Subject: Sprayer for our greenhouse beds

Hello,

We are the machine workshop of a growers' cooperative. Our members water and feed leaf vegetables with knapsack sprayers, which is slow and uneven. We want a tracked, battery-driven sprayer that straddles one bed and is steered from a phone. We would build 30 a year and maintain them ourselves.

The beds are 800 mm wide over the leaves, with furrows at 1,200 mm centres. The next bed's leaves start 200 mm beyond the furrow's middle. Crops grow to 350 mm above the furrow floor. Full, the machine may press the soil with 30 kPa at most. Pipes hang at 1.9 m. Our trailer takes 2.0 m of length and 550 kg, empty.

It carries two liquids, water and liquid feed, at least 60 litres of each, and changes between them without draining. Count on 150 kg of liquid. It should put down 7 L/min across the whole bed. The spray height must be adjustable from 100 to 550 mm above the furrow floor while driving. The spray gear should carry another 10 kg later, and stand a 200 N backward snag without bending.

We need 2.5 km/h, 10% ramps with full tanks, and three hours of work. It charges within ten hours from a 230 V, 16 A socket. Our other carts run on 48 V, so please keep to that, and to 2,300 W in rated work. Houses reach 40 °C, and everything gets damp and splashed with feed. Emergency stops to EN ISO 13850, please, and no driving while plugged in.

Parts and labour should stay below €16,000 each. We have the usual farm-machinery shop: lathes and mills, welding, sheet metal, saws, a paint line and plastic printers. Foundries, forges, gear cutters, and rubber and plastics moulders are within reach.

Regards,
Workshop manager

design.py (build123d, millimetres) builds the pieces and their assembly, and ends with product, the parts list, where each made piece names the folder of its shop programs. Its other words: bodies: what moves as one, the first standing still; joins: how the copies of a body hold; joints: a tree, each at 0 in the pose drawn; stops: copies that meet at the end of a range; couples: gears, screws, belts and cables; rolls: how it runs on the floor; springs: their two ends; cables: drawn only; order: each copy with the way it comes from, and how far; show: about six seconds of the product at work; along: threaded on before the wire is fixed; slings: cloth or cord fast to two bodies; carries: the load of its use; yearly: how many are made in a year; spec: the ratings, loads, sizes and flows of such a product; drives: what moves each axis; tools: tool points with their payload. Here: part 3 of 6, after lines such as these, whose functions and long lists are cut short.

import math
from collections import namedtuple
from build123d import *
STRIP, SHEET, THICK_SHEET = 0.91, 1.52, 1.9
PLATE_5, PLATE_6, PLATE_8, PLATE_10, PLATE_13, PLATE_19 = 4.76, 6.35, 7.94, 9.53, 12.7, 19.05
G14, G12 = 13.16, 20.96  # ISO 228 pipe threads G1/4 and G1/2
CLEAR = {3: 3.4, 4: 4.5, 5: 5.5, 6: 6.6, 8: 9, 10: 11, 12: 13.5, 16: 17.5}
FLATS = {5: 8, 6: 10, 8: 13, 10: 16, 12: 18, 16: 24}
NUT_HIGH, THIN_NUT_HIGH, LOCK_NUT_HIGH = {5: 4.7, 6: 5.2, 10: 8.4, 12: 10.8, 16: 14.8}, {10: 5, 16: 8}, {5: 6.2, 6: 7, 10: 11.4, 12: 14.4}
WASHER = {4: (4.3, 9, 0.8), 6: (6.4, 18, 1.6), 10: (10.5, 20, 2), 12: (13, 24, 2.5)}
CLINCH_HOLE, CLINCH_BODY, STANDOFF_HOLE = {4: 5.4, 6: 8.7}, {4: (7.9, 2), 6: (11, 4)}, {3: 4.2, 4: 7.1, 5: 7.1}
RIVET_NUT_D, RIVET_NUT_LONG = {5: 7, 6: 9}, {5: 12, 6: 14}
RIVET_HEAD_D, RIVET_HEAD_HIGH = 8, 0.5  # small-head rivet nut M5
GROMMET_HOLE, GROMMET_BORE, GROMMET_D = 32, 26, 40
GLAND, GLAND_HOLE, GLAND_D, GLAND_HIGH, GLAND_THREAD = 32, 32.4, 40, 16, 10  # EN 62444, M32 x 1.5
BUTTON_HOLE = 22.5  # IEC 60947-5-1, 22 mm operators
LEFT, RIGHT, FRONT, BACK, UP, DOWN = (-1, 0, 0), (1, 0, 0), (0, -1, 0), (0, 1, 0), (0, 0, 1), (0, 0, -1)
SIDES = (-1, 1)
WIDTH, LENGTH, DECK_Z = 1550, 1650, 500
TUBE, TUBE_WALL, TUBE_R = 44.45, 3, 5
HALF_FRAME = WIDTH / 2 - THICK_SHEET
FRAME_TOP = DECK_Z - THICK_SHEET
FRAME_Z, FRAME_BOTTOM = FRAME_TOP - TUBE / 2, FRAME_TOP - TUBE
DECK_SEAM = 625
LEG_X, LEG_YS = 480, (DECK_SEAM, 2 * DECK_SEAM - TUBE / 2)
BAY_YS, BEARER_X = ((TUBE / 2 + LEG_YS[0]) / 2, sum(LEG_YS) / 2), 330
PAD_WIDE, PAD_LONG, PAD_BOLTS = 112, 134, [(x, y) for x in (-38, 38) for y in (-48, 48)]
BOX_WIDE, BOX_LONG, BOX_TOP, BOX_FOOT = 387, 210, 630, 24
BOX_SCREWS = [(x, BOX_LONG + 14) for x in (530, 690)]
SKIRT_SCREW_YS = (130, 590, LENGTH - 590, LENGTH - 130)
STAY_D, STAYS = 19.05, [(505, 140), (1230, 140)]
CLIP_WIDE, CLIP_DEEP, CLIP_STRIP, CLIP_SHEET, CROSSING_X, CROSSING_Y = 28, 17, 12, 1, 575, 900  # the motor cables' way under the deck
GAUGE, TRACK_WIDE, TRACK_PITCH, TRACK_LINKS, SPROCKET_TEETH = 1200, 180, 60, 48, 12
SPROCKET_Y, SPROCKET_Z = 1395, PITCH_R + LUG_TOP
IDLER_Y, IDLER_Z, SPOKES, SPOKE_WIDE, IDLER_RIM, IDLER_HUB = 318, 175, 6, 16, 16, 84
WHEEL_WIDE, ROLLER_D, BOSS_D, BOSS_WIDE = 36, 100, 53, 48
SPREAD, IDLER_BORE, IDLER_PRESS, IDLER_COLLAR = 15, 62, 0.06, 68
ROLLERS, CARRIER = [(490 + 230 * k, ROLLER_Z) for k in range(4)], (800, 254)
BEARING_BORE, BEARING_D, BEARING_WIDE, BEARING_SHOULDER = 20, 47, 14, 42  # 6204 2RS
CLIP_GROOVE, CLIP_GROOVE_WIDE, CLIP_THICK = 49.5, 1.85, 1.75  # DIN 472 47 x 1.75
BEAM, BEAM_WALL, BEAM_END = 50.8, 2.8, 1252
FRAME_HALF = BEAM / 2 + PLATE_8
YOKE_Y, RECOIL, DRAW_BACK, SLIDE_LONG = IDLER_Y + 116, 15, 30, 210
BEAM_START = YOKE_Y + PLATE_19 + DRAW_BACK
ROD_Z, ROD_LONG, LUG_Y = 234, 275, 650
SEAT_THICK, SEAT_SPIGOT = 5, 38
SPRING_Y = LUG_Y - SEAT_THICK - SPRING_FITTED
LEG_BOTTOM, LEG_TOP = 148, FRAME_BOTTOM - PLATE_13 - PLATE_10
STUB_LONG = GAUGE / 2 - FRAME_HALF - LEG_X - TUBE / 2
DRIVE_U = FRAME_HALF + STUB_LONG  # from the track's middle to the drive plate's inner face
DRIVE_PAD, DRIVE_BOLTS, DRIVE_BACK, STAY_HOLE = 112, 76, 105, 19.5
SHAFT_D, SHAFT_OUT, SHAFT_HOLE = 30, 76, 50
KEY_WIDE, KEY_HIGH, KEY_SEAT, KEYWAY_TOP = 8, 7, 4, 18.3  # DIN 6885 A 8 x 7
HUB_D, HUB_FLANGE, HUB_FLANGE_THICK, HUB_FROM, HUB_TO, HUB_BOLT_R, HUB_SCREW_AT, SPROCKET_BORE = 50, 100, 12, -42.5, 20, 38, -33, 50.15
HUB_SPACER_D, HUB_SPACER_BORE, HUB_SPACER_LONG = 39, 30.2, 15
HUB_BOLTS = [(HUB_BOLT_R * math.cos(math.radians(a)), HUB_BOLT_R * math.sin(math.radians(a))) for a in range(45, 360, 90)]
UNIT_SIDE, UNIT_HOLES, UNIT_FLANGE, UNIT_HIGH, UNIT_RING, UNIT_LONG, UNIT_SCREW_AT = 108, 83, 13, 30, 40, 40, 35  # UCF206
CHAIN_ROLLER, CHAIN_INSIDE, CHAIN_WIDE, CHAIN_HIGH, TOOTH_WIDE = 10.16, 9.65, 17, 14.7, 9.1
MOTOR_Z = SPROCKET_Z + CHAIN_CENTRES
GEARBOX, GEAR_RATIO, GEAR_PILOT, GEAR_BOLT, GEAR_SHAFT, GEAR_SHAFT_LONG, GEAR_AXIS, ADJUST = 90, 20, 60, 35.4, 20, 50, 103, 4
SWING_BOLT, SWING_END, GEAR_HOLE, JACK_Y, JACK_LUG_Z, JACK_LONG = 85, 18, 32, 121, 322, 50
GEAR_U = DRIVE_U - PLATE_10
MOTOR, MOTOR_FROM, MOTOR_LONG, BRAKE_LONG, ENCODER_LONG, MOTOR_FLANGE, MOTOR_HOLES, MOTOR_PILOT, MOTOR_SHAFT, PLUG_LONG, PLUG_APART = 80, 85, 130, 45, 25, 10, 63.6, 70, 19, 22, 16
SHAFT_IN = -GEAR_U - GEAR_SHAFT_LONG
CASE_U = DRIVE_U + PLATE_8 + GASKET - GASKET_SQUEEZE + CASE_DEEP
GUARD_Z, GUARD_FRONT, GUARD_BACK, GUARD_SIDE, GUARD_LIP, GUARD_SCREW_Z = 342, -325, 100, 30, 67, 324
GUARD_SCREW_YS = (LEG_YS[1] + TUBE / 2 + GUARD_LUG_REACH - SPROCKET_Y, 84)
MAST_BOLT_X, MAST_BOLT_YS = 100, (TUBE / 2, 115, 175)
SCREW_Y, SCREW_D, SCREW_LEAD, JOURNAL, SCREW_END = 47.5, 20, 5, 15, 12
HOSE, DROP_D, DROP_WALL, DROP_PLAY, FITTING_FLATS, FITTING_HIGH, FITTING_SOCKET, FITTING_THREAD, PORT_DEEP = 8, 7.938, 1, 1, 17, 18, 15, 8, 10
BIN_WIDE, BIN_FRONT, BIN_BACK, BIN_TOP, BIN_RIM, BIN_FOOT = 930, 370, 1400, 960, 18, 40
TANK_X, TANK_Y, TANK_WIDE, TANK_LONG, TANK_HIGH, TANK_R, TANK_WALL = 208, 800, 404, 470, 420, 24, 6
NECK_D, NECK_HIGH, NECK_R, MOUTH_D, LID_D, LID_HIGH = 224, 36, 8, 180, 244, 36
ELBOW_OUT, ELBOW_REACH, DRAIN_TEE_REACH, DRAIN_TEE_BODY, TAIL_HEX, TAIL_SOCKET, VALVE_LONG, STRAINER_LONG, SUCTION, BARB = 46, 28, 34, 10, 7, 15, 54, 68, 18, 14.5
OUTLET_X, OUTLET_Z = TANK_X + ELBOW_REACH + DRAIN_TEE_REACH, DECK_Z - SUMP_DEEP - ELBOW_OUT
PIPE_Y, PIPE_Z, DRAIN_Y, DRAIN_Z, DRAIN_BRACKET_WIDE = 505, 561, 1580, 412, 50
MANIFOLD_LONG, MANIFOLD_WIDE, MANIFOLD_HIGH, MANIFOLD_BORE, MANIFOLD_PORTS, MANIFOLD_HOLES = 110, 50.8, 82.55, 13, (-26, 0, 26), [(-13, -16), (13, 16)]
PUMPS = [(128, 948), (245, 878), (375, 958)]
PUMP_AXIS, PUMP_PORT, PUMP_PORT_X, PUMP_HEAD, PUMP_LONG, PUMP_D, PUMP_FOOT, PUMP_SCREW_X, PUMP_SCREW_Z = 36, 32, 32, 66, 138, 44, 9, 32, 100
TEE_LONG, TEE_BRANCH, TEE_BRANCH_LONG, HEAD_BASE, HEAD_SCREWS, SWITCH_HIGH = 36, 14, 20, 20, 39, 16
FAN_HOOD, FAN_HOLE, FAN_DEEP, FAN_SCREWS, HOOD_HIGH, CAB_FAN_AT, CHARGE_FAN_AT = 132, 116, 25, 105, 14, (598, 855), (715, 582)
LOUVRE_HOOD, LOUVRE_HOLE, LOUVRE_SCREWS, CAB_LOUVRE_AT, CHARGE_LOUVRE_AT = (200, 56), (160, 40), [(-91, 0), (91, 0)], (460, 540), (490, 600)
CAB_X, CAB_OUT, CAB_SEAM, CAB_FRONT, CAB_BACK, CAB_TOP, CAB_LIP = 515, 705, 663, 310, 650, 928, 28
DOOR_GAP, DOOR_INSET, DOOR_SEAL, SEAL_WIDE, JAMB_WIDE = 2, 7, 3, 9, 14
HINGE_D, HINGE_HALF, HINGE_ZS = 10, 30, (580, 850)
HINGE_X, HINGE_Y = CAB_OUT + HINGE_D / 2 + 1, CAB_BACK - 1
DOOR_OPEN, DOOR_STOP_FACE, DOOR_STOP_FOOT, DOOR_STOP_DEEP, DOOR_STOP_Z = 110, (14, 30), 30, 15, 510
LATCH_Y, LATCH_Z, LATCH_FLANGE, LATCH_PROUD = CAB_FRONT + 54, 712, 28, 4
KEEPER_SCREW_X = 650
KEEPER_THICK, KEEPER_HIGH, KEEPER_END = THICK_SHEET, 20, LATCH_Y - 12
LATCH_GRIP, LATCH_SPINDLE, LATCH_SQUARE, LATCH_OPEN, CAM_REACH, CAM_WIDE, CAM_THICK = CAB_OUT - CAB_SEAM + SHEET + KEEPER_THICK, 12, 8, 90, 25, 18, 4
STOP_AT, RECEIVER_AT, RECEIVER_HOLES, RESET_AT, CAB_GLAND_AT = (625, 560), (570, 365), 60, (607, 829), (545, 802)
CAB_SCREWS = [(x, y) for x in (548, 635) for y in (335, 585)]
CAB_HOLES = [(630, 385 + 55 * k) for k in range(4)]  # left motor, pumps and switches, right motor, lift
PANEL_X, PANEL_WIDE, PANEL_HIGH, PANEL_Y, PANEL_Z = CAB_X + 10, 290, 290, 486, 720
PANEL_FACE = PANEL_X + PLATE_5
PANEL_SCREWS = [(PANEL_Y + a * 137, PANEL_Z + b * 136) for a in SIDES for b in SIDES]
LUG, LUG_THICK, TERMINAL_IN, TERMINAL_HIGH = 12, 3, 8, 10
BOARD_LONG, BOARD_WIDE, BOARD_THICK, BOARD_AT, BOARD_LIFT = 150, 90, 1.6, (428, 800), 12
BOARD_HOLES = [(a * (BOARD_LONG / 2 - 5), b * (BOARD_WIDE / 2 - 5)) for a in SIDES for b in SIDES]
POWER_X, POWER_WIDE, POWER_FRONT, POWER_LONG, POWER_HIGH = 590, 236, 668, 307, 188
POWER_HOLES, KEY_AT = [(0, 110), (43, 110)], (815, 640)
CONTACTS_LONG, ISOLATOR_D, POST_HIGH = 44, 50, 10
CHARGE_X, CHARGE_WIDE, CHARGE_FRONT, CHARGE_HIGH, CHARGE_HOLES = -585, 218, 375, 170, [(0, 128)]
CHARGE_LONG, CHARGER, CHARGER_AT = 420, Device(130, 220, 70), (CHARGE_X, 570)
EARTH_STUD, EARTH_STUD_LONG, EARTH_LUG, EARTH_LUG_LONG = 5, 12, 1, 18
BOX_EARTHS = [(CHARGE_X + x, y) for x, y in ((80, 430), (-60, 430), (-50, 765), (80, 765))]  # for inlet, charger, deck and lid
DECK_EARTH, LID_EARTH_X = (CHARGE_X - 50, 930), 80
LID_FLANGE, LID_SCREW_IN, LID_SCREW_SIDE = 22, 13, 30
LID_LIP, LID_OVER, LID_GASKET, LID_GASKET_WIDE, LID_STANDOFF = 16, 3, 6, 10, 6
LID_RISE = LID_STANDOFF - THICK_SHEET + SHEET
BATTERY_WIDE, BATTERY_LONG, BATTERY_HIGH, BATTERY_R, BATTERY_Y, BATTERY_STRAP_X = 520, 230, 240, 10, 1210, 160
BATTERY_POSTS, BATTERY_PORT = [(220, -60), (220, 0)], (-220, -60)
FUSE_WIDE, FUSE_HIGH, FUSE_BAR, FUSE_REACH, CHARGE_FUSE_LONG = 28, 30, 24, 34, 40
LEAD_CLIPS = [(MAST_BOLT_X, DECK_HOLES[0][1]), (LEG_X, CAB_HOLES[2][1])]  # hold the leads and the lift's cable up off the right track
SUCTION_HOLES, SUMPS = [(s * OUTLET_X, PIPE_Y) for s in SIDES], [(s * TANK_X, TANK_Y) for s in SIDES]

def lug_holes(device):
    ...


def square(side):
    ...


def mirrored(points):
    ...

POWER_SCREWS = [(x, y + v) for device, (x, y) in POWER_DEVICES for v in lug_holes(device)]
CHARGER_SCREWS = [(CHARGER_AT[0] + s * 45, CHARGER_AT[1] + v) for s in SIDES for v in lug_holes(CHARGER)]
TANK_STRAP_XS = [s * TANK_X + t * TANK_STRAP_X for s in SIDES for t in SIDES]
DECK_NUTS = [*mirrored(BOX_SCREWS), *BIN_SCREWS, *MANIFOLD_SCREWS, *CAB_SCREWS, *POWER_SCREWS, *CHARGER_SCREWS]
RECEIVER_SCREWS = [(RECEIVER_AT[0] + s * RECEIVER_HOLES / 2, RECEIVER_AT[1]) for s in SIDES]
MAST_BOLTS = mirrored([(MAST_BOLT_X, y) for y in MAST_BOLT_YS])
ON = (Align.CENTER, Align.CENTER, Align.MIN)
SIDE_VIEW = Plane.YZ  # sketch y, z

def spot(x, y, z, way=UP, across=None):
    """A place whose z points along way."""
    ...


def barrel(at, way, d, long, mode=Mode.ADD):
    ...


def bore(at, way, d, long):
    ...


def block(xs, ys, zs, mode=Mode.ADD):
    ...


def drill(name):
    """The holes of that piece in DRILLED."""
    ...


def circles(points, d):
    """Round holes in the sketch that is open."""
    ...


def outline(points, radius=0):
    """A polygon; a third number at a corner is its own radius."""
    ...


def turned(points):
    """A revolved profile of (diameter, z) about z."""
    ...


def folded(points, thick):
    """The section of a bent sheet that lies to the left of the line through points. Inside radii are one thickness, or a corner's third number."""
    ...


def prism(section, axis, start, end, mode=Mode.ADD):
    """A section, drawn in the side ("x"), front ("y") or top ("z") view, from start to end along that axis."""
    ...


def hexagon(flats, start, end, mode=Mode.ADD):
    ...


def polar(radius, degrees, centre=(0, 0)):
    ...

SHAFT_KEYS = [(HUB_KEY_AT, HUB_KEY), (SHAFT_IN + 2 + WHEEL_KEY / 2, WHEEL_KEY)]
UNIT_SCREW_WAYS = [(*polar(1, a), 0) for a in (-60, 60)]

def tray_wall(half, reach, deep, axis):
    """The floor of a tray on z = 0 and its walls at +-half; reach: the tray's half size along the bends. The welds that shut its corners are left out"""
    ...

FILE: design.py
def make_valve_body():
    """Male G1/2 at z = 0, female at the far end; the lever's stem stands along +x, between two stops."""
    middle = VALVE_LONG / 2
    with BuildPart() as body:
        turned([(0, -11), (G12, -11), (G12, 0), (26, 0), (26, 10), (32, 13), (32, VALVE_LONG - 13), (26, VALVE_LONG - 10), (26, VALVE_LONG), (0, VALVE_LONG)])
        barrel((0, 0, middle), RIGHT, 28, 22)
        block((20, 27), (-9, -5), (middle + 8, middle + 11))
        block((20, 27), (8, 11), (middle - 9, middle - 5))
        bore((0, 0, -11), UP, MANIFOLD_BORE - 1, VALVE_LONG + 11)
        bore((0, 0, VALVE_LONG), DOWN, G12, 13)
        bore((-9, 0, middle), RIGHT, 22.1, 18)
        bore((0, 0, middle), RIGHT, 8.1, 22)
    return body.part


def make_valve_plug():
    middle = VALVE_LONG / 2
    with BuildPart() as plug:
        barrel((-8.95, 0, middle), RIGHT, 22, 17.9)
        barrel((0, 0, middle), RIGHT, 8, 27)
        block((23, 27), (-5, 5), (middle - 5, middle + 50))
        bore((0, 0, 0), UP, MANIFOLD_BORE - 1, VALVE_LONG)
    return plug.part


def hose_tail(start):
    turned([(0, start), (MANIFOLD_BORE, start), *[point for k in (8, 15, 22) for point in ((MANIFOLD_BORE, start + k), (BARB, start + k))], (MANIFOLD_BORE - 1, start + 28), (0, start + 28)])


def make_strainer():
    """Male G1/2 at z = 0, female at the far end. Its bowl stands toward +x, where a hand can unscrew it."""
    with BuildPart() as strainer:
        turned([(0, -11), (G12, -11), (G12, 0), (28, 0), (28, STRAINER_LONG), (0, STRAINER_LONG)])
        barrel((0, 0, STRAINER_LONG / 2), RIGHT, 44, 78)
        bore((0, 0, -11), UP, 10, STRAINER_LONG + 11)
        bore((0, 0, STRAINER_LONG), DOWN, G12, 13)
        bore((3, 0, STRAINER_LONG / 2), RIGHT, 38, 72)
    return strainer.part


def make_drain_tee():
    """Two hose tails along z, and a male G1/2 stem toward -x."""
    with BuildPart() as tee:
        hose_tail(DRAIN_TEE_BODY)
        barrel((0, 0, 0), UP, 24, DRAIN_TEE_BODY)
        mirror(about=Plane.XY)
        barrel((0, 0, 0), LEFT, 18, DRAIN_TEE_REACH)
        barrel((-DRAIN_TEE_REACH, 0, 0), RIGHT, 26, TAIL_HEX)
        barrel((-DRAIN_TEE_REACH, 0, 0), LEFT, G12, 11)
        Cylinder(5, 4 * DRAIN_TEE_REACH, mode=Mode.SUBTRACT)
        bore((0, 0, 0), LEFT, MANIFOLD_BORE - 1, DRAIN_TEE_REACH + 11)
    return tee.part


def make_drain_bracket():
    """Hangs under the rear cross tube; a drain cock and its hose tail clamp it between them."""
    high = FRAME_BOTTOM - DRAIN_Z
    with BuildPart() as bracket:
        prism(folded([(LENGTH - DRAIN_Y - 12, high), (0, high), (0, -19)], THICK_SHEET), "x", -DRAIN_BRACKET_WIDE / 2, DRAIN_BRACKET_WIDE / 2)
        bore((0, 0, 0), BACK, 21.5, THICK_SHEET)
    return bracket.part


def make_hose_tail():
    with BuildPart() as tail:
        barrel((0, 0, 0), DOWN, G12, 11)
        hexagon(24, 0, TAIL_HEX)
        hose_tail(TAIL_HEX)
        bore((0, 0, -11), UP, 10, 46)
    return tail.part


def make_drain_tail():
    with BuildPart() as tail:
        hexagon(27, 0, TAIL_SOCKET)
        hose_tail(TAIL_SOCKET)
        bore((0, 0, 0), UP, G12, 11)
        bore((0, 0, 0), UP, 10, 46)
    return tail.part


def make_hose_clip():
    """Drawn with the hose wall that it squeezes onto the barbs"""
    with BuildPart() as clip:
        Cylinder(SUCTION / 2 + 0.7, 9)
        barrel((SUCTION / 2 + 4, -9, 0), BACK, 8, 18)
        Cylinder(BARB / 2, 9, mode=Mode.SUBTRACT)
    return clip.part


def make_manifold():
    with BuildPart() as manifold:
        Box(MANIFOLD_LONG, MANIFOLD_WIDE, MANIFOLD_HIGH, align=ON)
        drill("Manifold")
    return manifold.part


# A pump hangs on the wall y = 0, with the top of its pressure switch at z = 0.
def pump_flange(thick, hole):
    with BuildSketch() as flange:
        RectangleRounded(56, 52, 10)
        circles(square(HEAD_SCREWS), hole)
    extrude(Pos(0, -PUMP_AXIS, -PUMP_HEAD) * flange.sketch, thick)


def make_pump_head():
    with BuildPart() as head:
        pump_flange(HEAD_BASE, CLEAR[4])
        barrel((0, -PUMP_AXIS, HEAD_BASE - PUMP_HEAD), UP, 46, PUMP_HEAD - HEAD_BASE - SWITCH_HIGH)
        barrel((-PUMP_PORT_X, -PUMP_AXIS, -PUMP_PORT), RIGHT, 21, 2 * PUMP_PORT_X)
        bore((0, -PUMP_AXIS, -SWITCH_HIGH), DOWN, G14, PORT_DEEP)
        bore((-PUMP_PORT_X, -PUMP_AXIS, -PUMP_PORT), RIGHT, 6, 2 * PUMP_PORT_X)
        for s in SIDES:
            bore((s * PUMP_PORT_X, -PUMP_AXIS, -PUMP_PORT), (-s, 0, 0), G14, PORT_DEEP)
    return head.part


def make_pump_switch():
    with BuildPart() as switch:
        block((-15, 15), (-PUMP_AXIS - 13, 13 - PUMP_AXIS), (-SWITCH_HIGH, 0))
        fillet(switch.edges().group_by(Axis.Z)[-1], 5)
        barrel((0, -PUMP_AXIS, -SWITCH_HIGH), DOWN, G14, FITTING_THREAD)
    return switch.part


def make_pump_motor():
    with BuildPart() as motor:
        barrel((0, -PUMP_AXIS, -PUMP_LONG), UP, PUMP_D, PUMP_LONG - PUMP_HEAD)
        fillet(motor.edges().group_by(Axis.Z)[0], 4)
        pump_flange(-5, 4)
        block((-14, 14), (-PUMP_AXIS, -6), (-PUMP_SCREW_Z - 24, 24 - PUMP_SCREW_Z))
        prism(outline([(-41, -PUMP_SCREW_Z - 14), (0, -PUMP_SCREW_Z - 30), (41, -PUMP_SCREW_Z - 14), (41, 14 - PUMP_SCREW_Z), (0, 30 - PUMP_SCREW_Z), (-41, 14 - PUMP_SCREW_Z)], 6), "y", -PUMP_FOOT, -6)
        for s in SIDES:
            barrel((s * PUMP_SCREW_X, 0, -PUMP_SCREW_Z), FRONT, 16, 6)
            bore((s * PUMP_SCREW_X, 0, -PUMP_SCREW_Z), FRONT, CLEAR[6], PUMP_FOOT)
    return motor.part


def make_push_tee():
    with BuildPart() as tee:
        barrel((0, 0, 0), DOWN, G14, FITTING_THREAD)
        hexagon(FITTING_FLATS, 0, 6)
        barrel((0, 0, 6), UP, 14, TEE_LONG - 6)
        barrel((0, 0, TEE_BRANCH), RIGHT, 13, TEE_BRANCH_LONG)
        bore((0, 0, -FITTING_THREAD), UP, 6, TEE_LONG + FITTING_THREAD)
        bore((0, 0, TEE_BRANCH), RIGHT, 6, TEE_BRANCH_LONG)
    return tee.part


# ================================================================ cabinet and boxes
CAB_HIGH = CAB_TOP - DECK_Z
FANS = [spot(CAB_FAN_AT[0], CAB_BACK, CAB_FAN_AT[1], BACK, LEFT), spot(CHARGE_X - CHARGE_WIDE / 2, *CHARGE_FAN_AT, LEFT, FRONT)]
LOUVRES = [spot(CAB_X, *CAB_LOUVRE_AT, LEFT, FRONT), spot(CHARGE_X - CHARGE_WIDE / 2, *CHARGE_LOUVRE_AT, LEFT, FRONT)]


def air_holes(fan, louvre):
    """The cut-outs and nut holes for a filter fan and its outlet, at those places on a wall's outside."""
    with BuildSketch(Plane(fan)) as inlet:
        Circle(FAN_HOLE / 2)
        with Locations(*square(FAN_SCREWS)):
            Circle(CLINCH_HOLE[4] / 2)
    with BuildSketch(Plane(louvre)) as outlet:
        RectangleRounded(*LOUVRE_HOLE, 3)
        with Locations(*LOUVRE_SCREWS):
            Circle(CLINCH_HOLE[4] / 2)
    for holes in (inlet, outlet):
        extrude(holes.sketch, -SHEET, mode=Mode.SUBTRACT)


def make_cabinet():
    """Front, inner and rear wall; the door hangs on the rear wall, and shuts on the front wall's lip, the jamb, the roof and the floor."""
    with BuildPart() as cabinet:
        prism(folded([(CAB_OUT, CAB_BACK), (CAB_X, CAB_BACK), (CAB_X, CAB_FRONT), (CAB_SEAM, CAB_FRONT), (CAB_SEAM, CAB_FRONT + CAB_LIP)], SHEET), "z", THICK_SHEET, CAB_HIGH - THICK_SHEET)
        for (x, z), d in ((RESET_AT, BUTTON_HOLE), (CAB_GLAND_AT, 16.2), ((KEEPER_SCREW_X, LATCH_Z), CLEAR[6])):
            bore((x, CAB_FRONT, z - DECK_Z), BACK, d, SHEET)
        for x, z in POWER_HOLES:
            bore((POWER_X + x, CAB_BACK, z), FRONT, GLAND_HOLE, SHEET)
        for y, z in PANEL_SCREWS:
            bore((CAB_X, y, z - DECK_Z), RIGHT, STANDOFF_HOLE[5], SHEET)
        air_holes(*(Pos(0, 0, -DECK_Z) * place for place in (FANS[0], LOUVRES[0])))
    return cabinet.part


def cabinet_plate(way):
    """Roof or floor, with a lip for the door that turns down (-1) or up (1)."""
    face, bend = THICK_SHEET * (way < 0), CAB_SEAM - 2 * THICK_SHEET
    block((CAB_X, bend), (CAB_FRONT, CAB_BACK), (0, THICK_SHEET))
    prism(folded([(bend - 5, face), (CAB_SEAM, face), (CAB_SEAM, face + way * CAB_LIP)][::way], THICK_SHEET), "y", CAB_FRONT + CAB_LIP + 0.3, CAB_BACK - SHEET - 0.3)


def make_cabinet_roof():
    with BuildPart() as roof:
        cabinet_plate(-1)
        bore((*STOP_AT, 0), UP, BUTTON_HOLE, THICK_SHEET)
        bore((*RECEIVER_AT, 0), UP, 12, THICK_SHEET)
        for x, y in RECEIVER_SCREWS:
            bore((x, y, 0), UP, CLINCH_HOLE[4], THICK_SHEET)
    return roof.part


def make_cabinet_floor():
    with BuildPart() as floor:
        cabinet_plate(1)
        for points, d in ((CAB_SCREWS, CLEAR[6] + 1), (CAB_HOLES, GLAND_HOLE)):
            for x, y in points:
                bore((x, y, 0), UP, d, THICK_SHEET)
    return floor.part


def make_door_jamb():
    with BuildPart() as jamb:
        block((-SHEET, 0), (-JAMB_WIDE, 0), (CAB_LIP, CAB_HIGH - CAB_LIP))
    return jamb.part


DOOR_HIGH, DOOR_BACK = CAB_HIGH - 2 * DOOR_INSET, CAB_BACK - DOOR_INSET
DOOR_WIDE, DOOR_DEEP = DOOR_BACK - CAB_FRONT - DOOR_INSET, CAB_OUT - CAB_SEAM - DOOR_GAP
DOOR_AT = (CAB_OUT, DOOR_BACK - DOOR_WIDE / 2, DECK_Z + CAB_HIGH / 2)


def make_door():
    """A tray with x up and y to the rear; its rim presses into the seal all round."""
    with BuildPart() as door:
        tray_wall(DOOR_HIGH / 2, DOOR_WIDE / 2, DOOR_DEEP, "y")
        tray_wall(DOOR_WIDE / 2, DOOR_HIGH / 2, DOOR_DEEP, "x")
        bore((LATCH_Z - DOOR_AT[2], LATCH_Y - DOOR_AT[1], 0), UP, BUTTON_HOLE, SHEET)
    return door.part


def make_door_seal():
    wide, high = DOOR_WIDE + SEAL_WIDE - SHEET - 1, DOOR_HIGH + SEAL_WIDE - SHEET - 1
    with BuildPart() as seal:
        with BuildSketch(SIDE_VIEW):
            RectangleRounded(wide, high, 1)
            RectangleRounded(wide - 2 * SEAL_WIDE, high - 2 * SEAL_WIDE, 1, mode=Mode.SUBTRACT)
        extrude(amount=DOOR_SEAL)
    return seal.part


def make_hinge_pin():
    with BuildPart() as half:
        barrel((0, 0, 0), DOWN, HINGE_D, HINGE_HALF)
        block((CAB_OUT - HINGE_X - 14, 0), (CAB_BACK - HINGE_Y, CAB_BACK - HINGE_Y + 3), (-HINGE_HALF, 0))
        barrel((0, 0, 0), UP, 6, 18)
    return half.part


def make_hinge_socket():
    with BuildPart() as half:
        barrel((0, 0, 0.1), UP, HINGE_D, HINGE_HALF)
        block((CAB_OUT - HINGE_X, CAB_OUT - HINGE_X + 3), (-24, -3), (0.1, HINGE_HALF + 0.1))
        bore((0, 0, 0), UP, 6.1, 20)
    return half.part


def make_door_stop():
    """Welded behind the cabinet, with the hinge's axis at its origin; the open door lands on it beside its bottom flange, clear of the isolator."""
    edge, wall = CAB_OUT - HINGE_X, CAB_BACK - HINGE_Y
    near, far = (polar(reach, DOOR_OPEN - 90, polar(edge, DOOR_OPEN)) for reach in DOOR_STOP_FACE)
    with BuildPart() as stop:
        prism(outline([(edge - DOOR_STOP_FOOT, wall), (edge + 2, wall), near, (*far, 2), (far[0] - 4, wall + DOOR_STOP_DEEP, 4), (edge - DOOR_STOP_FOOT, wall + DOOR_STOP_DEEP, 4)]), "z", 0, PLATE_6)
    return stop.part


def make_latch_housing():
    """Its flange lies on the door at z = 0; a pocket in it stops the spindle after a quarter turn."""
    with BuildPart() as housing:
        turned([(LATCH_SPINDLE + 0.1, 0.3 - LATCH_GRIP), (22, 0.3 - LATCH_GRIP), (22, 0), (LATCH_FLANGE, 0), (LATCH_FLANGE, LATCH_PROUD, 3), (LATCH_SPINDLE + 0.1, LATCH_PROUD)])
        prism(outline([(-2, -2), (10, -2), (10, 10, 9), (-2, 10)]), "z", 0.5, 2.5, Mode.SUBTRACT)
    return housing.part


def make_latch_spindle():
    """With the wing knob, by which the door is pulled, and a square for the cam."""
    end, half = -LATCH_GRIP - CAM_THICK + 0.3, LATCH_SQUARE / 2
    with BuildPart() as spindle:
        barrel((0, 0, -LATCH_GRIP), UP, LATCH_SPINDLE, LATCH_GRIP + LATCH_PROUD + 3)
        prism(outline([(-12, LATCH_PROUD + 1), (12, LATCH_PROUD + 1), (12, LATCH_PROUD + 13, 5), (-12, LATCH_PROUD + 13, 5)]), "x", -2, 2)
        block((0, 9), (-2, 2), (0.55, 2.45))
        block((-half, half), (-half, half), (end, -LATCH_GRIP))
        bore((0, 0, end), UP, 6, 12)
    return spindle.part


def make_latch_cam():
    """Its ramped edges draw the door into the seal, and it holds behind the keeper."""
    half = CAM_WIDE / 2
    with BuildPart() as cam:
        prism(outline([(-half, -CAM_THICK), (half, -CAM_THICK), (half, -2), (half - 5, 0), (5 - half, 0), (-half, -2)]), "x", -half, CAM_REACH)
        Box(LATCH_SQUARE + 0.1, LATCH_SQUARE + 0.1, 2 * CAM_THICK, mode=Mode.SUBTRACT)
    return cam.part


def make_latch_keeper():
    """Screwed into the corner behind the front wall's lip, which takes the cam's pull."""
    x, y = CAB_SEAM - SHEET, CAB_FRONT + SHEET
    with BuildPart() as keeper:
        prism(folded([(KEEPER_SCREW_X - KEEPER_HIGH / 2, y), (x, y), (x, KEEPER_END)], KEEPER_THICK), "z", -KEEPER_HIGH / 2, KEEPER_HIGH / 2)
        bore((KEEPER_SCREW_X, y, 0), BACK, CLEAR[6], KEEPER_THICK)
    return keeper.part


def make_heat_plate():
    with BuildPart() as plate:
        with BuildSketch(SIDE_VIEW):
            RectangleRounded(PANEL_WIDE, PANEL_HIGH, 5)
            circles([(y - PANEL_Y, z - PANEL_Z) for y, z in PANEL_SCREWS], CLEAR[5])
            circles([(BOARD_AT[0] + u - PANEL_Y, BOARD_AT[1] + v - PANEL_Z) for u, v in BOARD_HOLES], STANDOFF_HOLE[3])
        extrude(amount=PLATE_5)
        drill("Heat plate")
    return plate.part


def make_control_board():
    with BuildPart() as board:
        with BuildSketch():
            Rectangle(BOARD_LONG, BOARD_WIDE)
            circles(BOARD_HOLES, 3.2)
        extrude(amount=BOARD_THICK)
    return board.part


def box_trough(wide, long, high, screws):
    """Floor and side walls of a low box, from y = 0 to the rear."""
    prism(folded([(-wide / 2, high - LID_RISE), (-wide / 2, 0), (wide / 2, 0), (wide / 2, high - LID_RISE)], SHEET), "y", 0, long)
    for x, y in screws:
        bore((x, y, 0), UP, CLEAR[6] + 1, SHEET)

def make_power_box():
    with BuildPart() as box:
        box_trough(POWER_WIDE, POWER_LONG, POWER_HIGH, [(x - POWER_X, y - POWER_FRONT) for x, y in POWER_SCREWS])
        bore((POWER_WIDE / 2, KEY_AT[0] - POWER_FRONT, KEY_AT[1] - DECK_Z), LEFT, BUTTON_HOLE, SHEET)
    return box.part


def make_charger_box():
    with BuildPart() as box:
        box_trough(CHARGE_WIDE, CHARGE_LONG, CHARGE_HIGH, [(x - CHARGE_X, y - CHARGE_FRONT) for x, y in CHARGER_SCREWS])
        for x, y in BOX_EARTHS:
            bore((x - CHARGE_X, y - CHARGE_FRONT, 0), UP, EARTH_STUD, SHEET)
        air_holes(*(Pos(-CHARGE_X, -CHARGE_FRONT, -DECK_Z) * place for place in (FANS[1], LOUVRES[1])))
    return box.part


def box_end(wide, high, holes):
    """Its lower corners are cut off, and drain the box."""
    half = wide / 2 - SHEET
    with BuildPart() as end:
        prism(folded([(LID_FLANGE, high - LID_RISE), (0, high - LID_RISE), (0, SHEET)], THICK_SHEET), "x", -half, half)
        for s in SIDES:
            prism(outline([(s * half, SHEET), (s * (half - 2), SHEET), (s * half, SHEET + 2)]), "y", 0, THICK_SHEET, Mode.SUBTRACT)
            bore((s * (wide / 2 - LID_SCREW_SIDE), LID_SCREW_IN, high - LID_RISE), DOWN, STANDOFF_HOLE[4], THICK_SHEET)
        for x, z in holes:
            bore((x, 0, z), BACK, GLAND_HOLE, THICK_SHEET)
    return end.part


def make_power_box_end():
    return box_end(POWER_WIDE, POWER_HIGH, POWER_HOLES)


def make_charger_box_end():
    return box_end(CHARGE_WIDE, CHARGE_HIGH, CHARGE_HOLES)


def lid_screws(wide, long):
    return [(s * (wide / 2 - LID_SCREW_SIDE), t * (long / 2 - LID_SCREW_IN)) for t in SIDES for s in SIDES]


def box_lid(wide, long, studs=()):
    """A tray whose lips hang over the box all round; it is screwed down on four standoffs, which set the gasket's squeeze to a third."""
    with BuildPart() as lid:
        tray_wall(wide / 2 + LID_OVER, long / 2 + LID_OVER, LID_LIP, "y")
        tray_wall(long / 2 + LID_OVER, wide / 2 + LID_OVER, LID_LIP, "x")
        for points, d in ((lid_screws(wide, long), CLEAR[4]), (studs, EARTH_STUD)):
            for x, y in points:
                bore((x, y, 0), UP, d, SHEET)
    return lid.part


def box_gasket(wide, long):
    with BuildPart() as gasket:
        with BuildSketch():
            RectangleRounded(wide, long, 1)
            RectangleRounded(wide - 2 * LID_GASKET_WIDE, long - 2 * LID_FLANGE, 3, mode=Mode.SUBTRACT)
            circles(lid_screws(wide, long), STANDOFF_HOLE[4])
        extrude(amount=LID_GASKET)
    return gasket.part


def make_power_box_gasket():
    return box_gasket(POWER_WIDE, POWER_LONG)


def make_charger_box_gasket():
    return box_gasket(CHARGE_WIDE, CHARGE_LONG)


def make_power_box_lid():
    return box_lid(POWER_WIDE, POWER_LONG)


def make_charger_box_lid():
    return box_lid(CHARGE_WIDE, CHARGE_LONG, [(LID_EARTH_X, 0)])


# ================================================================ bought electrics
def device_case(device, screw, across=(0,), fins=0):
    """A case on z = 0 with a lug at each end along y."""
    block((-device.wide / 2, device.wide / 2), (-device.long / 2 - LUG, device.long / 2 + LUG), (0, LUG_THICK))
    block((-device.wide / 2, device.wide / 2), (-device.long / 2, device.long / 2), (LUG_THICK, device.high))
    for x in across:
        for y in lug_holes(device):
            bore((x, y, 0), UP, CLEAR[screw], LUG_THICK)
    if fins:
        with Locations((0, 0, device.high)):
            with GridLocations(device.wide / (fins + 1), 0, fins, 1):
                Box(4, device.long - 4 * TERMINAL_IN, 12, mode=Mode.SUBTRACT)


def make_device(device, screw, across=(0,), fins=0, posts=()):
    """With terminal posts, or a row of keyed sockets at each end of its face."""
    with BuildPart() as unit:
        device_case(device, screw, across, fins)
        for x, y in posts:
            barrel((x, y, device.high), UP, 14, POST_HIGH)
        for s in () if posts else SIDES:
            with Locations((0, s * (device.long / 2 - TERMINAL_IN), device.high)):
                Box(device.wide - 4, 12, TERMINAL_HIGH, align=ON)
    return unit.part


def make_battery():
    with BuildPart() as battery:
        Box(BATTERY_WIDE, BATTERY_LONG, BATTERY_HIGH, align=ON)
        fillet(battery.edges().filter_by(Axis.X), BATTERY_R)
        for x, y in BATTERY_POSTS:
            barrel((x, y, BATTERY_HIGH), UP, 22, POST_HIGH)
        bore((*BATTERY_POSTS[0], BATTERY_HIGH + POST_HIGH), DOWN, 8, 15)
        with Locations((*BATTERY_POSTS[0], BATTERY_HIGH)):
            with GridLocations(FUSE_BAR + 4.2, 0, 2, 1):
                Box(4, 36, POST_HIGH + 6, align=ON)
        with Locations((*BATTERY_PORT, BATTERY_HIGH)):
            Box(30, 30, POST_HIGH, align=ON)
        barrel((*BATTERY_PORT, BATTERY_HIGH + POST_HIGH), UP, 22, 10)
    return battery.part


def make_main_fuse():
    """Its bar is bolted on the battery's plus post, between two ribs that keep it from turning."""
    half = FUSE_WIDE / 2
    with BuildPart() as fuse:
        block((-FUSE_BAR / 2, FUSE_BAR / 2), (-FUSE_REACH, FUSE_BAR / 2), (0, LUG_THICK))
        block((-half, half), (-FUSE_REACH - half, half - FUSE_REACH), (0, FUSE_HIGH))
        bore((0, 0, 0), UP, CLEAR[8], LUG_THICK)
    return fuse.part


def hood(size, opening, screws):
    """A cover on z = 0, with y up, whose slats shed water outward; the filter mat behind them is left out"""
    with BuildSketch() as plan:
        RectangleRounded(*size, 6)
        circles(screws, CLEAR[4])
    extrude(plan.sketch, HOOD_HIGH)
    Box(*opening, HOOD_HIGH / 2, align=ON, mode=Mode.SUBTRACT)
    for k in range(int(opening[1] // 10)):
        y = 10 * k + 2 - opening[1] / 2
        prism(outline([(y, HOOD_HIGH / 2), (y + 8, HOOD_HIGH / 2), (y + 1, HOOD_HIGH), (y - 7, HOOD_HIGH)]), "x", -opening[0] / 2, opening[0] / 2, Mode.SUBTRACT)


def make_louvre():
    with BuildPart() as louvre:
        hood(LOUVRE_HOOD, LOUVRE_HOLE, LOUVRE_SCREWS)
    return louvre.part


def make_filter_fan():
    """Its duct and its motor reach through the wall; the impeller is left out"""
    duct = FAN_HOLE - 1
    with BuildPart() as fan:
        hood((FAN_HOOD, FAN_HOOD), (FAN_SCREWS - 11, FAN_HOLE - 6), square(FAN_SCREWS))
        turned([(duct - 4, 0), (duct, 0), (duct, -FAN_DEEP), (duct - 4, -FAN_DEEP)])
        barrel((0, 0, -FAN_DEEP), UP, 42, FAN_DEEP - 3)
        with Locations((0, 0, -FAN_DEEP)):
            for angle in (0, 90):
                Box(duct - 2, 4, 3, rotation=(0, 0, angle), align=ON)
    return fan.part


def make_panel_head(d, high, waist, shank=22, through=THICK_SHEET):
    """The outer half of a panel part: its head on z = 0, and its threaded shank."""
    with BuildPart() as head:
        turned([(0, -through - 10), (shank, -through - 10), (shank, 0), (shank + 7, 0), (shank + 7, 4), (waist, 4), (waist, high - 8), (d, high - 8), (d, high, min(d / 6, 6)), (0, high)])
    return head.part


def make_panel_back(d, long, shank=22):
    """The inner half: a body that screws onto the shank and clamps the panel."""
    with BuildPart() as back:
        barrel((0, 0, 0), UP, d, long)
        bore((0, 0, 0), UP, shank, 12)
    return back.part


def make_isolator():
    """Its body lies behind the wall; its shank and its key go through."""
    with BuildPart() as isolator:
        barrel((0, 0, -SHEET), DOWN, ISOLATOR_D, CONTACTS_LONG)
        barrel((0, 0, -SHEET), UP, 22, SHEET + 9)
        barrel((0, 0, 9), UP, 14, 4)
        prism(outline([(-10, 11), (10, 11), (10, 24, 4), (-10, 24, 4)]), "y", -2.5, 2.5)
    return isolator.part


def make_receiver():
    with BuildPart() as receiver:
        with BuildSketch():
            SlotOverall(RECEIVER_HOLES + 12, 26)
            circles([(s * RECEIVER_HOLES / 2, 0) for s in SIDES], CLEAR[4])
        extrude(amount=LUG_THICK)
        turned([(0, 0), (46, 0), (46, 14), (36, 30, 8), (0, 30)])
        barrel((0, 0, 0), DOWN, 10, 10)
    return receiver.part


def make_grommet():
    with BuildPart() as grommet:
        turned([(GROMMET_BORE, 2), (GROMMET_D, 2, 1), (GROMMET_D, 0), (GROMMET_HOLE, 0), (GROMMET_HOLE, -THICK_SHEET), (GROMMET_HOLE + 1.6, -THICK_SHEET), (GROMMET_HOLE - 1, -THICK_SHEET - 2), (GROMMET_BORE, -THICK_SHEET - 2)])
    return grommet.part


def make_box_gland():
    """The slit rubber insert that grips each cable is left out"""
    with BuildPart() as gland:
        turned([(GROMMET_BORE, -GLAND_THREAD), (GLAND, -GLAND_THREAD), (GLAND, 0), (GLAND_D, 0), (GLAND_D, GLAND_HIGH, 3), (GROMMET_BORE, GLAND_HIGH)])
    return gland.part


def make_earth_lug():
    with BuildPart() as lug:
        Cylinder(EARTH_STUD, EARTH_LUG, align=ON)
        block((-2, 2), (-9, 0), (0, EARTH_LUG))
        barrel((0, -EARTH_LUG_LONG, 2.5), BACK, 5, 10)
        bore((0, 0, 0), UP, EARTH_STUD + 0.3, EARTH_LUG)
    return lug.part


def make_gland():
    with BuildPart() as gland:
        turned([(8, -8), (16, -8), (16, 0), (15.2, 0), (15.2, 5.5), (21.2, 5.5), (21.2, 19), (15.2, 25), (8, 25)])
        hexagon(19, 0, 3.5)
        bore((0, 0, 0), UP, 8, 4)
    return gland.part


# ================================================================ standard parts
def make_screw(kind, d, long):
    """Its origin is the middle of the face that bears on the work."""
    shank = [(0, -long), (0.8 * d, -long), (d, 0.1 * d - long)]
    with BuildPart() as screw:
        if kind == "cap":
            head = {4: 7, 5: 8.5, 6: 10}[d]
            turned([*shank, (d, 0), (head, 0), (head, 0.9 * d), (0.9 * head, d), (0, d)])
            hexagon(d - 1, 0.45 * d, d, Mode.SUBTRACT)
        elif kind == "button":
            head = {3: 5.7, 4: 7.6, 5: 9.5, 6: 10.5, 8: 14}[d]
            turned([*shank, (d, 0), (head, 0), (head, 0.08 * d), (0.9 * head, 0.22 * d), (0.75 * d, 0.55 * d), (0, 0.55 * d)])
            hexagon(0.6 * d, 0.2 * d, d, Mode.SUBTRACT)
        elif kind == "sunk":
            turned([*shank, (d, -0.62 * d), (2.24 * d, 0), (0, 0)])
            hexagon(0.6 * d, -0.44 * d, 0, Mode.SUBTRACT)
        elif kind == "hex":
            turned([*shank, (d, 0), (0, 0)])
            hexagon(FLATS[d], 0, {8: 5.3, 10: 6.4, 12: 7.5}[d])
        elif kind == "tapping":
            turned([(0, -long), (0.2 * d, -long), (d, 0.8 * d - long), (d, 0), (1.9 * d, 0), (1.9 * d, 0.48 * d), (1.3 * d, 0.83 * d), (0, 0.83 * d)])
            hexagon(0.6 * d, 0.4 * d, d, Mode.SUBTRACT)
        else:
            turned([*shank, (d, 0), (0, 0)])
            if kind == "set":
                hexagon(d / 2, -0.39 * long, 0, Mode.SUBTRACT)
    return screw.part


def make_nut(d, high, flats=None, insert=0):
    with BuildPart() as nut:
        hexagon(flats or FLATS[d], 0, high)
        if insert:
            turned([(0, high), (0.94 * FLATS[d], high), (0.8 * FLATS[d], insert), (0, insert)])
        bore((0, 0, 0), UP, d, max(high, insert))
    return nut.part


def make_ring(inside, outside, high):
    with BuildPart() as ring:
        turned([(inside, 0), (outside, 0), (outside, high), (inside, high)])
    return ring.part


def make_rivet_nut():
    d, long = RIVET_NUT_D[5], RIVET_NUT_LONG[5]
    with BuildPart() as nut:
        turned([(5, 0), (d, 0), (d, long), (RIVET_HEAD_D, long), (RIVET_HEAD_D, long + RIVET_HEAD_HIGH), (5, long + RIVET_HEAD_HIGH)])
    return nut.part


def make_clinch_nut(d):
    body, high = CLINCH_BODY[d]
    with BuildPart() as nut:
        turned([(d, -0.9), (CLINCH_HOLE[d], -0.9), (CLINCH_HOLE[d], 0), (body, 0), (body, high), (d, high)])
    return nut.part


def make_earth_stud():
    with BuildPart() as stud:
        turned([(0, 0), (EARTH_STUD, 0), (EARTH_STUD, EARTH_STUD_LONG - 0.6), (EARTH_STUD - 1.2, EARTH_STUD_LONG), (0, EARTH_STUD_LONG)])
    return stud.part


def make_circlip():
    with BuildPart() as clip:
        with BuildSketch():
            Circle(CLIP_GROOVE / 2)
            circles([(0, 0)], BEARING_SHOULDER)
            with Locations((BEARING_D / 2, 0)):
                Rectangle(12, 12, mode=Mode.SUBTRACT)
        extrude(amount=CLIP_THICK)
    return clip.part


# ================================================================ where the copies stand: left side first, then right
def outward(side, u, y, z, across=None):
    """A place u outboard of a track's middle, looking outboard."""
    return spot(side * (GAUGE / 2 + u), y, z, (side, 0, 0), across)


def inward(side, u, y, z, across=None):
    return spot(side * (GAUGE / 2 + u), y, z, (-side, 0, 0), across)


def on_tracks(u, y, z, way=UP):
    return [spot(s * (GAUGE / 2 + u), y, z, way) for s in SIDES]


def turned_left(side, x, y, z):
    """The left copy is the right one, turned half round."""
    return spot(side * x, y, z, UP, (side, 0, 0))


def on_deck(points, above=0.0, way=UP):
    return [spot(x, y, DECK_Z + above, way) for x, y in points]


def on_panel(points, above=0.0):
    return [spot(PANEL_FACE + above, y, z, RIGHT, BACK) for y, z in points]


def on_screw(z, points=((0, 0),), way=UP):
    return [spot(x, SCREW_Y + y, z, way) for x, y in points]


WHEELS = [(IDLER_Y, IDLER_Z), *ROLLERS, CARRIER]
HUBS = [(outward(s, 0, *at), SPREAD if k == 0 else 0) for s in SIDES for k, at in enumerate(WHEELS)]
IDLER_PLACES, ROLLER_PLACES = [hub for hub, spread in HUBS if spread], [hub for hub, spread in HUBS if not spread]
SHAFTS = [inward(s, 0, SPROCKET_Y, SPROCKET_Z) for s in SIDES]
FLANGE_UNITS = [shaft * Pos(0, 0, u) for shaft in SHAFTS for u in (-DRIVE_U, FRAME_HALF)]
GEARMOTORS = [inward(s, GEAR_U, SPROCKET_Y, MOTOR_Z, (0, 0, s)) for s in SIDES]
CASES = [shaft * Pos(0, 0, -CASE_U) for shaft in SHAFTS]
DRIVE_WASHERS = [outward(s, DRIVE_U + PLATE_8, LEG_YS[1] + y, IDLER_Z + z) for s in SIDES for y, z in square(DRIVE_BOLTS)]
SWING_WASHERS = [outward(s, DRIVE_U + PLATE_8, SPROCKET_Y + t * SWING_BOLT, MOTOR_Z) for s in SIDES for t in SIDES]
JACK_U = DRIVE_U - PLATE_10 / 2
LATCH = spot(CAB_OUT, LATCH_Y, LATCH_Z, RIGHT, FRONT)
PUMP_PLACES = [Pos(x, BIN_FRONT, z) for x, z in PUMPS]
TANK_LIDS = on_deck(SUMPS, TANK_HIGH + NECK_HIGH)
VALVES = [spot(s * (MANIFOLD_LONG / 2 + STRAINER_LONG), PIPE_Y, PIPE_Z, (s, 0, 0)) for s in SIDES]
DRAIN_COCKS, DRAIN_TAILS = ([spot(s * OUTLET_X, y, DRAIN_Z, way, DOWN) for s in SIDES] for y, way in ((DRAIN_Y + THICK_SHEET, BACK), (DRAIN_Y, FRONT)))
SHUT = Pos(0, 0, VALVE_LONG / 2) * Rot(-90, 0, 0) * Pos(0, 0, -VALVE_LONG / 2)
HOSE_TAILS = [valve * Pos(0, 0, VALVE_LONG) for valve in VALVES]
# Where the 13 mm hoses end: on the valves, on the drain cocks, and on the front and the rear tails of the tees.
HOSE_ENDS = [*[tail * Pos(0, 0, TAIL_HEX + 4) for tail in HOSE_TAILS], *[tail * Pos(0, 0, TAIL_SOCKET + 4) for tail in DRAIN_TAILS],
             *[spot(s * OUTLET_X, TANK_Y, OUTLET_Z, way, DOWN) * Pos(0, 0, DRAIN_TEE_BODY + 4) for way in (FRONT, BACK) for s in SIDES]]
BOARD_SCREWS = [(BOARD_AT[0] + u, BOARD_AT[1] + v) for u, v in BOARD_HOLES]
POWER_BACK, CHARGE_BACK, KEY_X = POWER_FRONT + POWER_LONG, CHARGE_FRONT + CHARGE_LONG, POWER_X + POWER_WIDE / 2
INLET_Z = DECK_Z + CHARGE_HOLES[0][1]
BOX_LIDS = [(POWER_X, POWER_FRONT + POWER_LONG / 2, DECK_Z + POWER_HIGH), (CHARGE_X, CHARGE_FRONT + CHARGE_LONG / 2, DECK_Z + CHARGE_HIGH)]
LID_SCREWS = [(x + u, y + v, z) for (x, y, z), size in zip(BOX_LIDS, ((POWER_WIDE, POWER_LONG), (CHARGE_WIDE, CHARGE_LONG))) for u, v in lid_screws(*size)]
HOOD_SCREWS = [place * Pos(x, y) for fan, louvre in zip(FANS, LOUVRES) for place, points in ((fan, square(FAN_SCREWS)), (louvre, LOUVRE_SCREWS)) for x, y in points]
# Each earth stud's place and the sheet that it is pressed into; the coat is masked under its lug.
EARTHS = [*[(place, SHEET) for place in on_deck(BOX_EARTHS)], (Pos(*DECK_EARTH, FRAME_TOP), THICK_SHEET), (spot(*BOX_LIDS[1], DOWN) * Pos(LID_EARTH_X, 0), SHEET)]
PLUS, MINUS, CHARGE_PORT = ((x, BATTERY_Y + y, DECK_Z + BATTERY_HIGH + POST_HIGH) for x, y in (*BATTERY_POSTS, BATTERY_PORT))
STRAPPED = [*[(x, TANK_Y, TANK_LONG / 2 - TANK_R, TANK_HIGH) for x in TANK_STRAP_XS], *mirrored([(BATTERY_STRAP_X, BATTERY_Y, BATTERY_LONG / 2 - BATTERY_R, BATTERY_HIGH)])]
# Each gland's place and the wall that it grips: four in the cabinet's floor, two in its rear wall, four in the power box, one in the charger box.
GLANDS = [*[(spot(x, y, DECK_Z, DOWN), THICK_SHEET) for x, y in CAB_HOLES],
          *[(spot(POWER_X + x, CAB_BACK - SHEET, DECK_Z + z, FRONT), SHEET) for x, z in POWER_HOLES],
          *[(spot(POWER_X + s * x, y, DECK_Z + z, BACK), THICK_SHEET) for s, y in ((1, POWER_FRONT + THICK_SHEET), (-1, POWER_BACK)) for x, z in POWER_HOLES],
          (spot(CHARGE_X, CHARGE_BACK, INLET_Z, BACK), THICK_SHEET)]

PLACES = {
    # frame and deck
    "Side rail": [turned_left(s, HALF_FRAME - TUBE / 2, LENGTH / 2, FRAME_Z) for s in SIDES],
    "Front tube": [Pos(0, TUBE / 2, FRAME_Z)],
    "Cross tube": [Pos(0, y, FRAME_Z) for y in (*LEG_YS, LENGTH - TUBE / 2)],
    "Mast stringer": [Pos(s * MAST_BOLT_X, BAY_YS[0], FRAME_Z) for s in SIDES],
    "Stringer": [*[Pos(s * LEG_X, BAY_YS[0], FRAME_Z) for s in SIDES], *[Pos(s * x, BAY_YS[1], FRAME_Z) for x in (LEG_X, MAST_BOLT_X, BEARER_X) for s in SIDES]],
    "Frame pad": [Pos(s * LEG_X, y, FRAME_BOTTOM - PLATE_13) for y in LEG_YS for s in SIDES],
    "Cable clip": [*[Pos(s * x, CROSSING_Y, FRAME_BOTTOM) for x in (LEG_X, MAST_BOLT_X) for s in SIDES], *[spot(x, DECK_SEAM, FRAME_BOTTOM, UP, BACK) for x in (CROSSING_X, CAB_HOLES[2][0])],
                   *[Pos(*at, FRAME_BOTTOM) for at in LEAD_CLIPS]],
    "Drain bracket": [Pos(s * OUTLET_X, DRAIN_Y, DRAIN_Z) for s in SIDES],
    "Crush sleeve": on_deck(MAST_BOLTS, FRAME_BOTTOM - DECK_Z),
    "Side rail plug": [spot(s * (HALF_FRAME - TUBE / 2), y, FRAME_Z, way) for s in SIDES for y, way in ((0, FRONT), (LENGTH, BACK))],
    "Skirt nut": [spot(s * (HALF_FRAME - RIVET_NUT_LONG[6]), y, FRAME_Z, (s, 0, 0)) for s in SIDES for y in SKIRT_SCREW_YS],
    "Front deck": [Pos(0, 0, FRAME_TOP)],
    "Rear deck": [Pos(0, 0, FRAME_TOP)],
    "Deck nut": on_deck(DECK_NUTS, -THICK_SHEET, DOWN),
    "Skirt": [Pos(s * (WIDTH - THICK_SHEET) / 2, 0, 0) for s in SIDES],
    "Front box left": [Pos(0, 0, DECK_Z)],
    "Front box right": [Pos(0, 0, DECK_Z)],
    "Front box end": [Pos(s * (WIDTH / 2 - BOX_WIDE + SHEET / 2), 0, DECK_Z) for s in SIDES],
    "Front box screw": on_deck(mirrored(BOX_SCREWS), SHEET),
    "Skirt screw": [spot(s * WIDTH / 2, y, FRAME_Z, (s, 0, 0)) for s in SIDES for y in SKIRT_SCREW_YS],
    "Stay screw": [spot(s * WIDTH / 2, y, z, (s, 0, 0)) for s in SIDES for y, z in STAYS],
    # track frames and forks
    "Track beam": on_tracks(0, BEAM_START, IDLER_Z),
    "Inner side plate": on_tracks(PLATE_8 / 2 - FRAME_HALF, 0, 0),
    "Outer side plate": on_tracks(FRAME_HALF - PLATE_8 / 2, 0, 0),
    "Spring lug": on_tracks(0, LUG_Y, IDLER_Z + BEAM / 2),
    "Stub": [Pos(s * (LEG_X + (TUBE + STUB_LONG) / 2), y, IDLER_Z) for s in SIDES for y in LEG_YS],
    "Leg": [Pos(s * LEG_X, y, (LEG_TOP + LEG_BOTTOM) / 2) for s in SIDES for y in LEG_YS],
    "Leg pad": [Pos(s * LEG_X, y, LEG_TOP) for s in SIDES for y in LEG_YS],
    "Leg washer": [spot(s * LEG_X + u, y + v, LEG_TOP, DOWN) for s in SIDES for y in LEG_YS for u, v in PAD_BOLTS],
    "Leg bolt": [spot(s * LEG_X + u, y + v, LEG_TOP - WASHER[12][2], DOWN) for s in SIDES for y in LEG_YS for u, v in PAD_BOLTS],
    "Leg plug": [spot(s * LEG_X, y, LEG_BOTTOM, DOWN) for s in SIDES for y in LEG_YS],
    "Beam plug": on_tracks(0, BEAM_END, IDLER_Z, BACK),
    "Drive stub": on_tracks((FRAME_HALF + DRIVE_U - PLATE_13) / 2, LEG_YS[1], IDLER_Z),
    "Drive pad": on_tracks(DRIVE_U - PLATE_13 / 2, LEG_YS[1], IDLER_Z),
    "Skirt stay": [outward(s, FRAME_HALF, y, z) for s in SIDES for y, z in STAYS],
    "Fork slide": on_tracks(0, YOKE_Y + PLATE_19 + SLIDE_LONG / 2, IDLER_Z),
    "Yoke": on_tracks(0, YOKE_Y, IDLER_Z),
    "Fork arm": [Pos(s * GAUGE / 2 + t * (FRAME_HALF + SPREAD - PLATE_8 / 2), IDLER_Y, IDLER_Z) for s in SIDES for t in SIDES],
    "Tension rod": on_tracks(0, YOKE_Y, ROD_Z, FRONT),
    "Rod lock nut": [spot(s * GAUGE / 2, y, ROD_Z, BACK) for s in SIDES for y in (YOKE_Y + PLATE_19, SPRING_Y - SEAT_THICK - NUT_HIGH[16] - THIN_NUT_HIGH[16], LUG_Y + PLATE_19 + NUT_HIGH[16])],
    "Rod nut": [spot(s * GAUGE / 2, y, ROD_Z, BACK) for s in SIDES for y in (SPRING_Y - SEAT_THICK - NUT_HIGH[16], LUG_Y + PLATE_19)],
    "Spring seat": [spot(s * GAUGE / 2, y, ROD_Z, way) for s in SIDES for y, way in ((SPRING_Y - SEAT_THICK, BACK), (LUG_Y, FRONT))],
    "Recoil spring": on_tracks(0, SPRING_Y, ROD_Z, BACK),
    # wheels
    "Idler": IDLER_PLACES,
    "Idler hub": IDLER_PLACES,
    "Idler axle": IDLER_PLACES,
    "Idler spacer": [hub * Pos(0, 0, -SPREAD) for hub in IDLER_PLACES],
    "Idler sleeve": [hub * Pos(0, 0, -SPREAD) for hub in IDLER_PLACES],
    "Idler bolt": [hub * Pos(0, 0, FRAME_HALF + SPREAD + WASHER[12][2]) for hub in IDLER_PLACES],
    "Roller": ROLLER_PLACES,
    "Axle": ROLLER_PLACES,
    "Wheel bolt": [hub * Pos(0, 0, FRAME_HALF + WASHER[12][2]) for hub in ROLLER_PLACES],
    "Axle spacer": [hub * Pos(0, 0, spread) for hub, spread in HUBS],
    **{ring: [hub * Pos(0, 0, u) for hub, spread in HUBS for u in (-BEARING_WIDE - spread, spread)] for ring in ("Wheel bearing inner", "Wheel bearing outer")},
    "Circlip": [hub * Pos(0, 0, BEARING_WIDE + spread + 0.05) for hub, spread in HUBS],
    "Inner lip seal": [hub * spot(0, 0, -BOSS_WIDE / 2 - spread, DOWN) for hub, spread in HUBS],
    "Outer lip seal": [hub * Pos(0, 0, BOSS_WIDE / 2 + spread) for hub, spread in HUBS],
    "Wheel washer": [hub * spot(0, 0, t * (FRAME_HALF + spread), (0, 0, t)) for hub, spread in HUBS for t in SIDES],
    "Wheel nut": [hub * spot(0, 0, -FRAME_HALF - spread - WASHER[12][2], DOWN) for hub, spread in HUBS],
    "Rubber track": on_tracks(0, 0, 0),
    # track drives
    "Sprocket": SHAFTS,
    "Sprocket hub": SHAFTS,
    "Sprocket shaft": SHAFTS,
    "Hub spacer": [shaft * Pos(0, 0, z) for shaft in SHAFTS for z in (HUB_FROM - HUB_SPACER_LONG, HUB_TO)],
    "Drive plate": on_tracks(DRIVE_U + PLATE_8 / 2, SPROCKET_Y, 0),
    "Drive washer": DRIVE_WASHERS,
    "Drive bolt": [washer * Pos(0, 0, WASHER[12][2]) for washer in DRIVE_WASHERS],
    "Sprocket bolt": [shaft * Pos(x, y, PLATE_19 / 2) for shaft in SHAFTS for x, y in HUB_BOLTS],
    "Hub key": [shaft * Pos(0, 0, SHAFT_KEYS[0][0]) for shaft in SHAFTS],
    "Chain wheel key": [shaft * Pos(0, 0, SHAFT_KEYS[1][0]) for shaft in SHAFTS],
    "Hub set screw": [shaft * spot(SHAFT_D / 2 - KEY_SEAT + KEY_HIGH + 6, 0, HUB_SCREW_AT, RIGHT) for shaft in SHAFTS],
    "Flange housing": FLANGE_UNITS,
    "Flange insert": FLANGE_UNITS,
    "Flange bolt": [unit * spot(x, y, -PLATE_8, DOWN) for unit in FLANGE_UNITS for x, y in square(UNIT_HOLES)],
    "Flange nut": [unit * Pos(x, y, UNIT_FLANGE) for unit in FLANGE_UNITS for x, y in square(UNIT_HOLES)],
    "Insert set screw": [unit * spot(way[0] * UNIT_RING / 2, way[1] * UNIT_RING / 2, UNIT_SCREW_AT, way) for unit in FLANGE_UNITS for way in UNIT_SCREW_WAYS],
    "Large chain wheel": [shaft * Pos(0, 0, SHAFT_IN) for shaft in SHAFTS],
    "Small chain wheel": [unit * Pos(0, 0, -GEAR_SHAFT_LONG) for unit in GEARMOTORS],
    "Large wheel set screw": [shaft * spot(SHAFT_D / 2 - KEY_SEAT + KEY_HIGH + 10, 0, SHAFT_IN + 20, RIGHT) for shaft in SHAFTS],
    "Small wheel set screw": [unit * spot(GEAR_SHAFT / 2 + 2.5 + 8, 0, 20 - GEAR_SHAFT_LONG, RIGHT) for unit in GEARMOTORS],
    "Drive chain": on_tracks(-SHAFT_IN - TOOTH_WIDE / 2, SPROCKET_Y, SPROCKET_Z),
    "Gearbox": GEARMOTORS,
    "Gearbox shaft": GEARMOTORS,
    "Gearbox input": GEARMOTORS,
    "Track motor": GEARMOTORS,
    "Motor rotor": GEARMOTORS,
    "Motor screw": [unit * spot(x, -MOTOR_FROM - MOTOR_FLANGE, GEAR_AXIS + z, FRONT) for unit in GEARMOTORS for x, z in square(MOTOR_HOLES)],
    "Swing plate": GEARMOTORS,
    "Gearbox bolt": [unit * spot(x, y, 0.3 - PLATE_10, DOWN) for unit in GEARMOTORS for x, y in square(2 * GEAR_BOLT)],
    "Swing washer": SWING_WASHERS,
    "Swing bolt": [washer * Pos(0, 0, WASHER[12][2]) for washer in SWING_WASHERS],
    "Jack lug": on_tracks(JACK_U, SPROCKET_Y, JACK_LUG_Z),
    "Jack screw": on_tracks(JACK_U, SPROCKET_Y + JACK_Y, MOTOR_Z - GEARBOX / 2 - JACK_LONG, DOWN),
    "Jack nut": on_tracks(JACK_U, SPROCKET_Y + JACK_Y, JACK_LUG_Z, DOWN),
    "Mud guard": on_tracks(0, SPROCKET_Y, GUARD_Z),
    "Guard nut": [place for s in SIDES for place in (*[inward(s, DRIVE_U - THICK_SHEET, SPROCKET_Y + y, GUARD_SCREW_Z) for y in GUARD_SCREW_YS], outward(s, THICK_SHEET - DRIVE_U, SPROCKET_Y + GUARD_SCREW_YS[0], GUARD_SCREW_Z))],
    "Guard screw": [outward(s, DRIVE_U + PLATE_8, SPROCKET_Y + y, GUARD_SCREW_Z) for s in SIDES for y in GUARD_SCREW_YS],
    "Guard lug": on_tracks(-DRIVE_U - PLATE_8 / 2, LEG_YS[1] + TUBE / 2, GUARD_SCREW_Z),
    "Guard bolt": [inward(s, -DRIVE_U - PLATE_8, SPROCKET_Y + GUARD_SCREW_YS[0], GUARD_SCREW_Z) for s in SIDES],
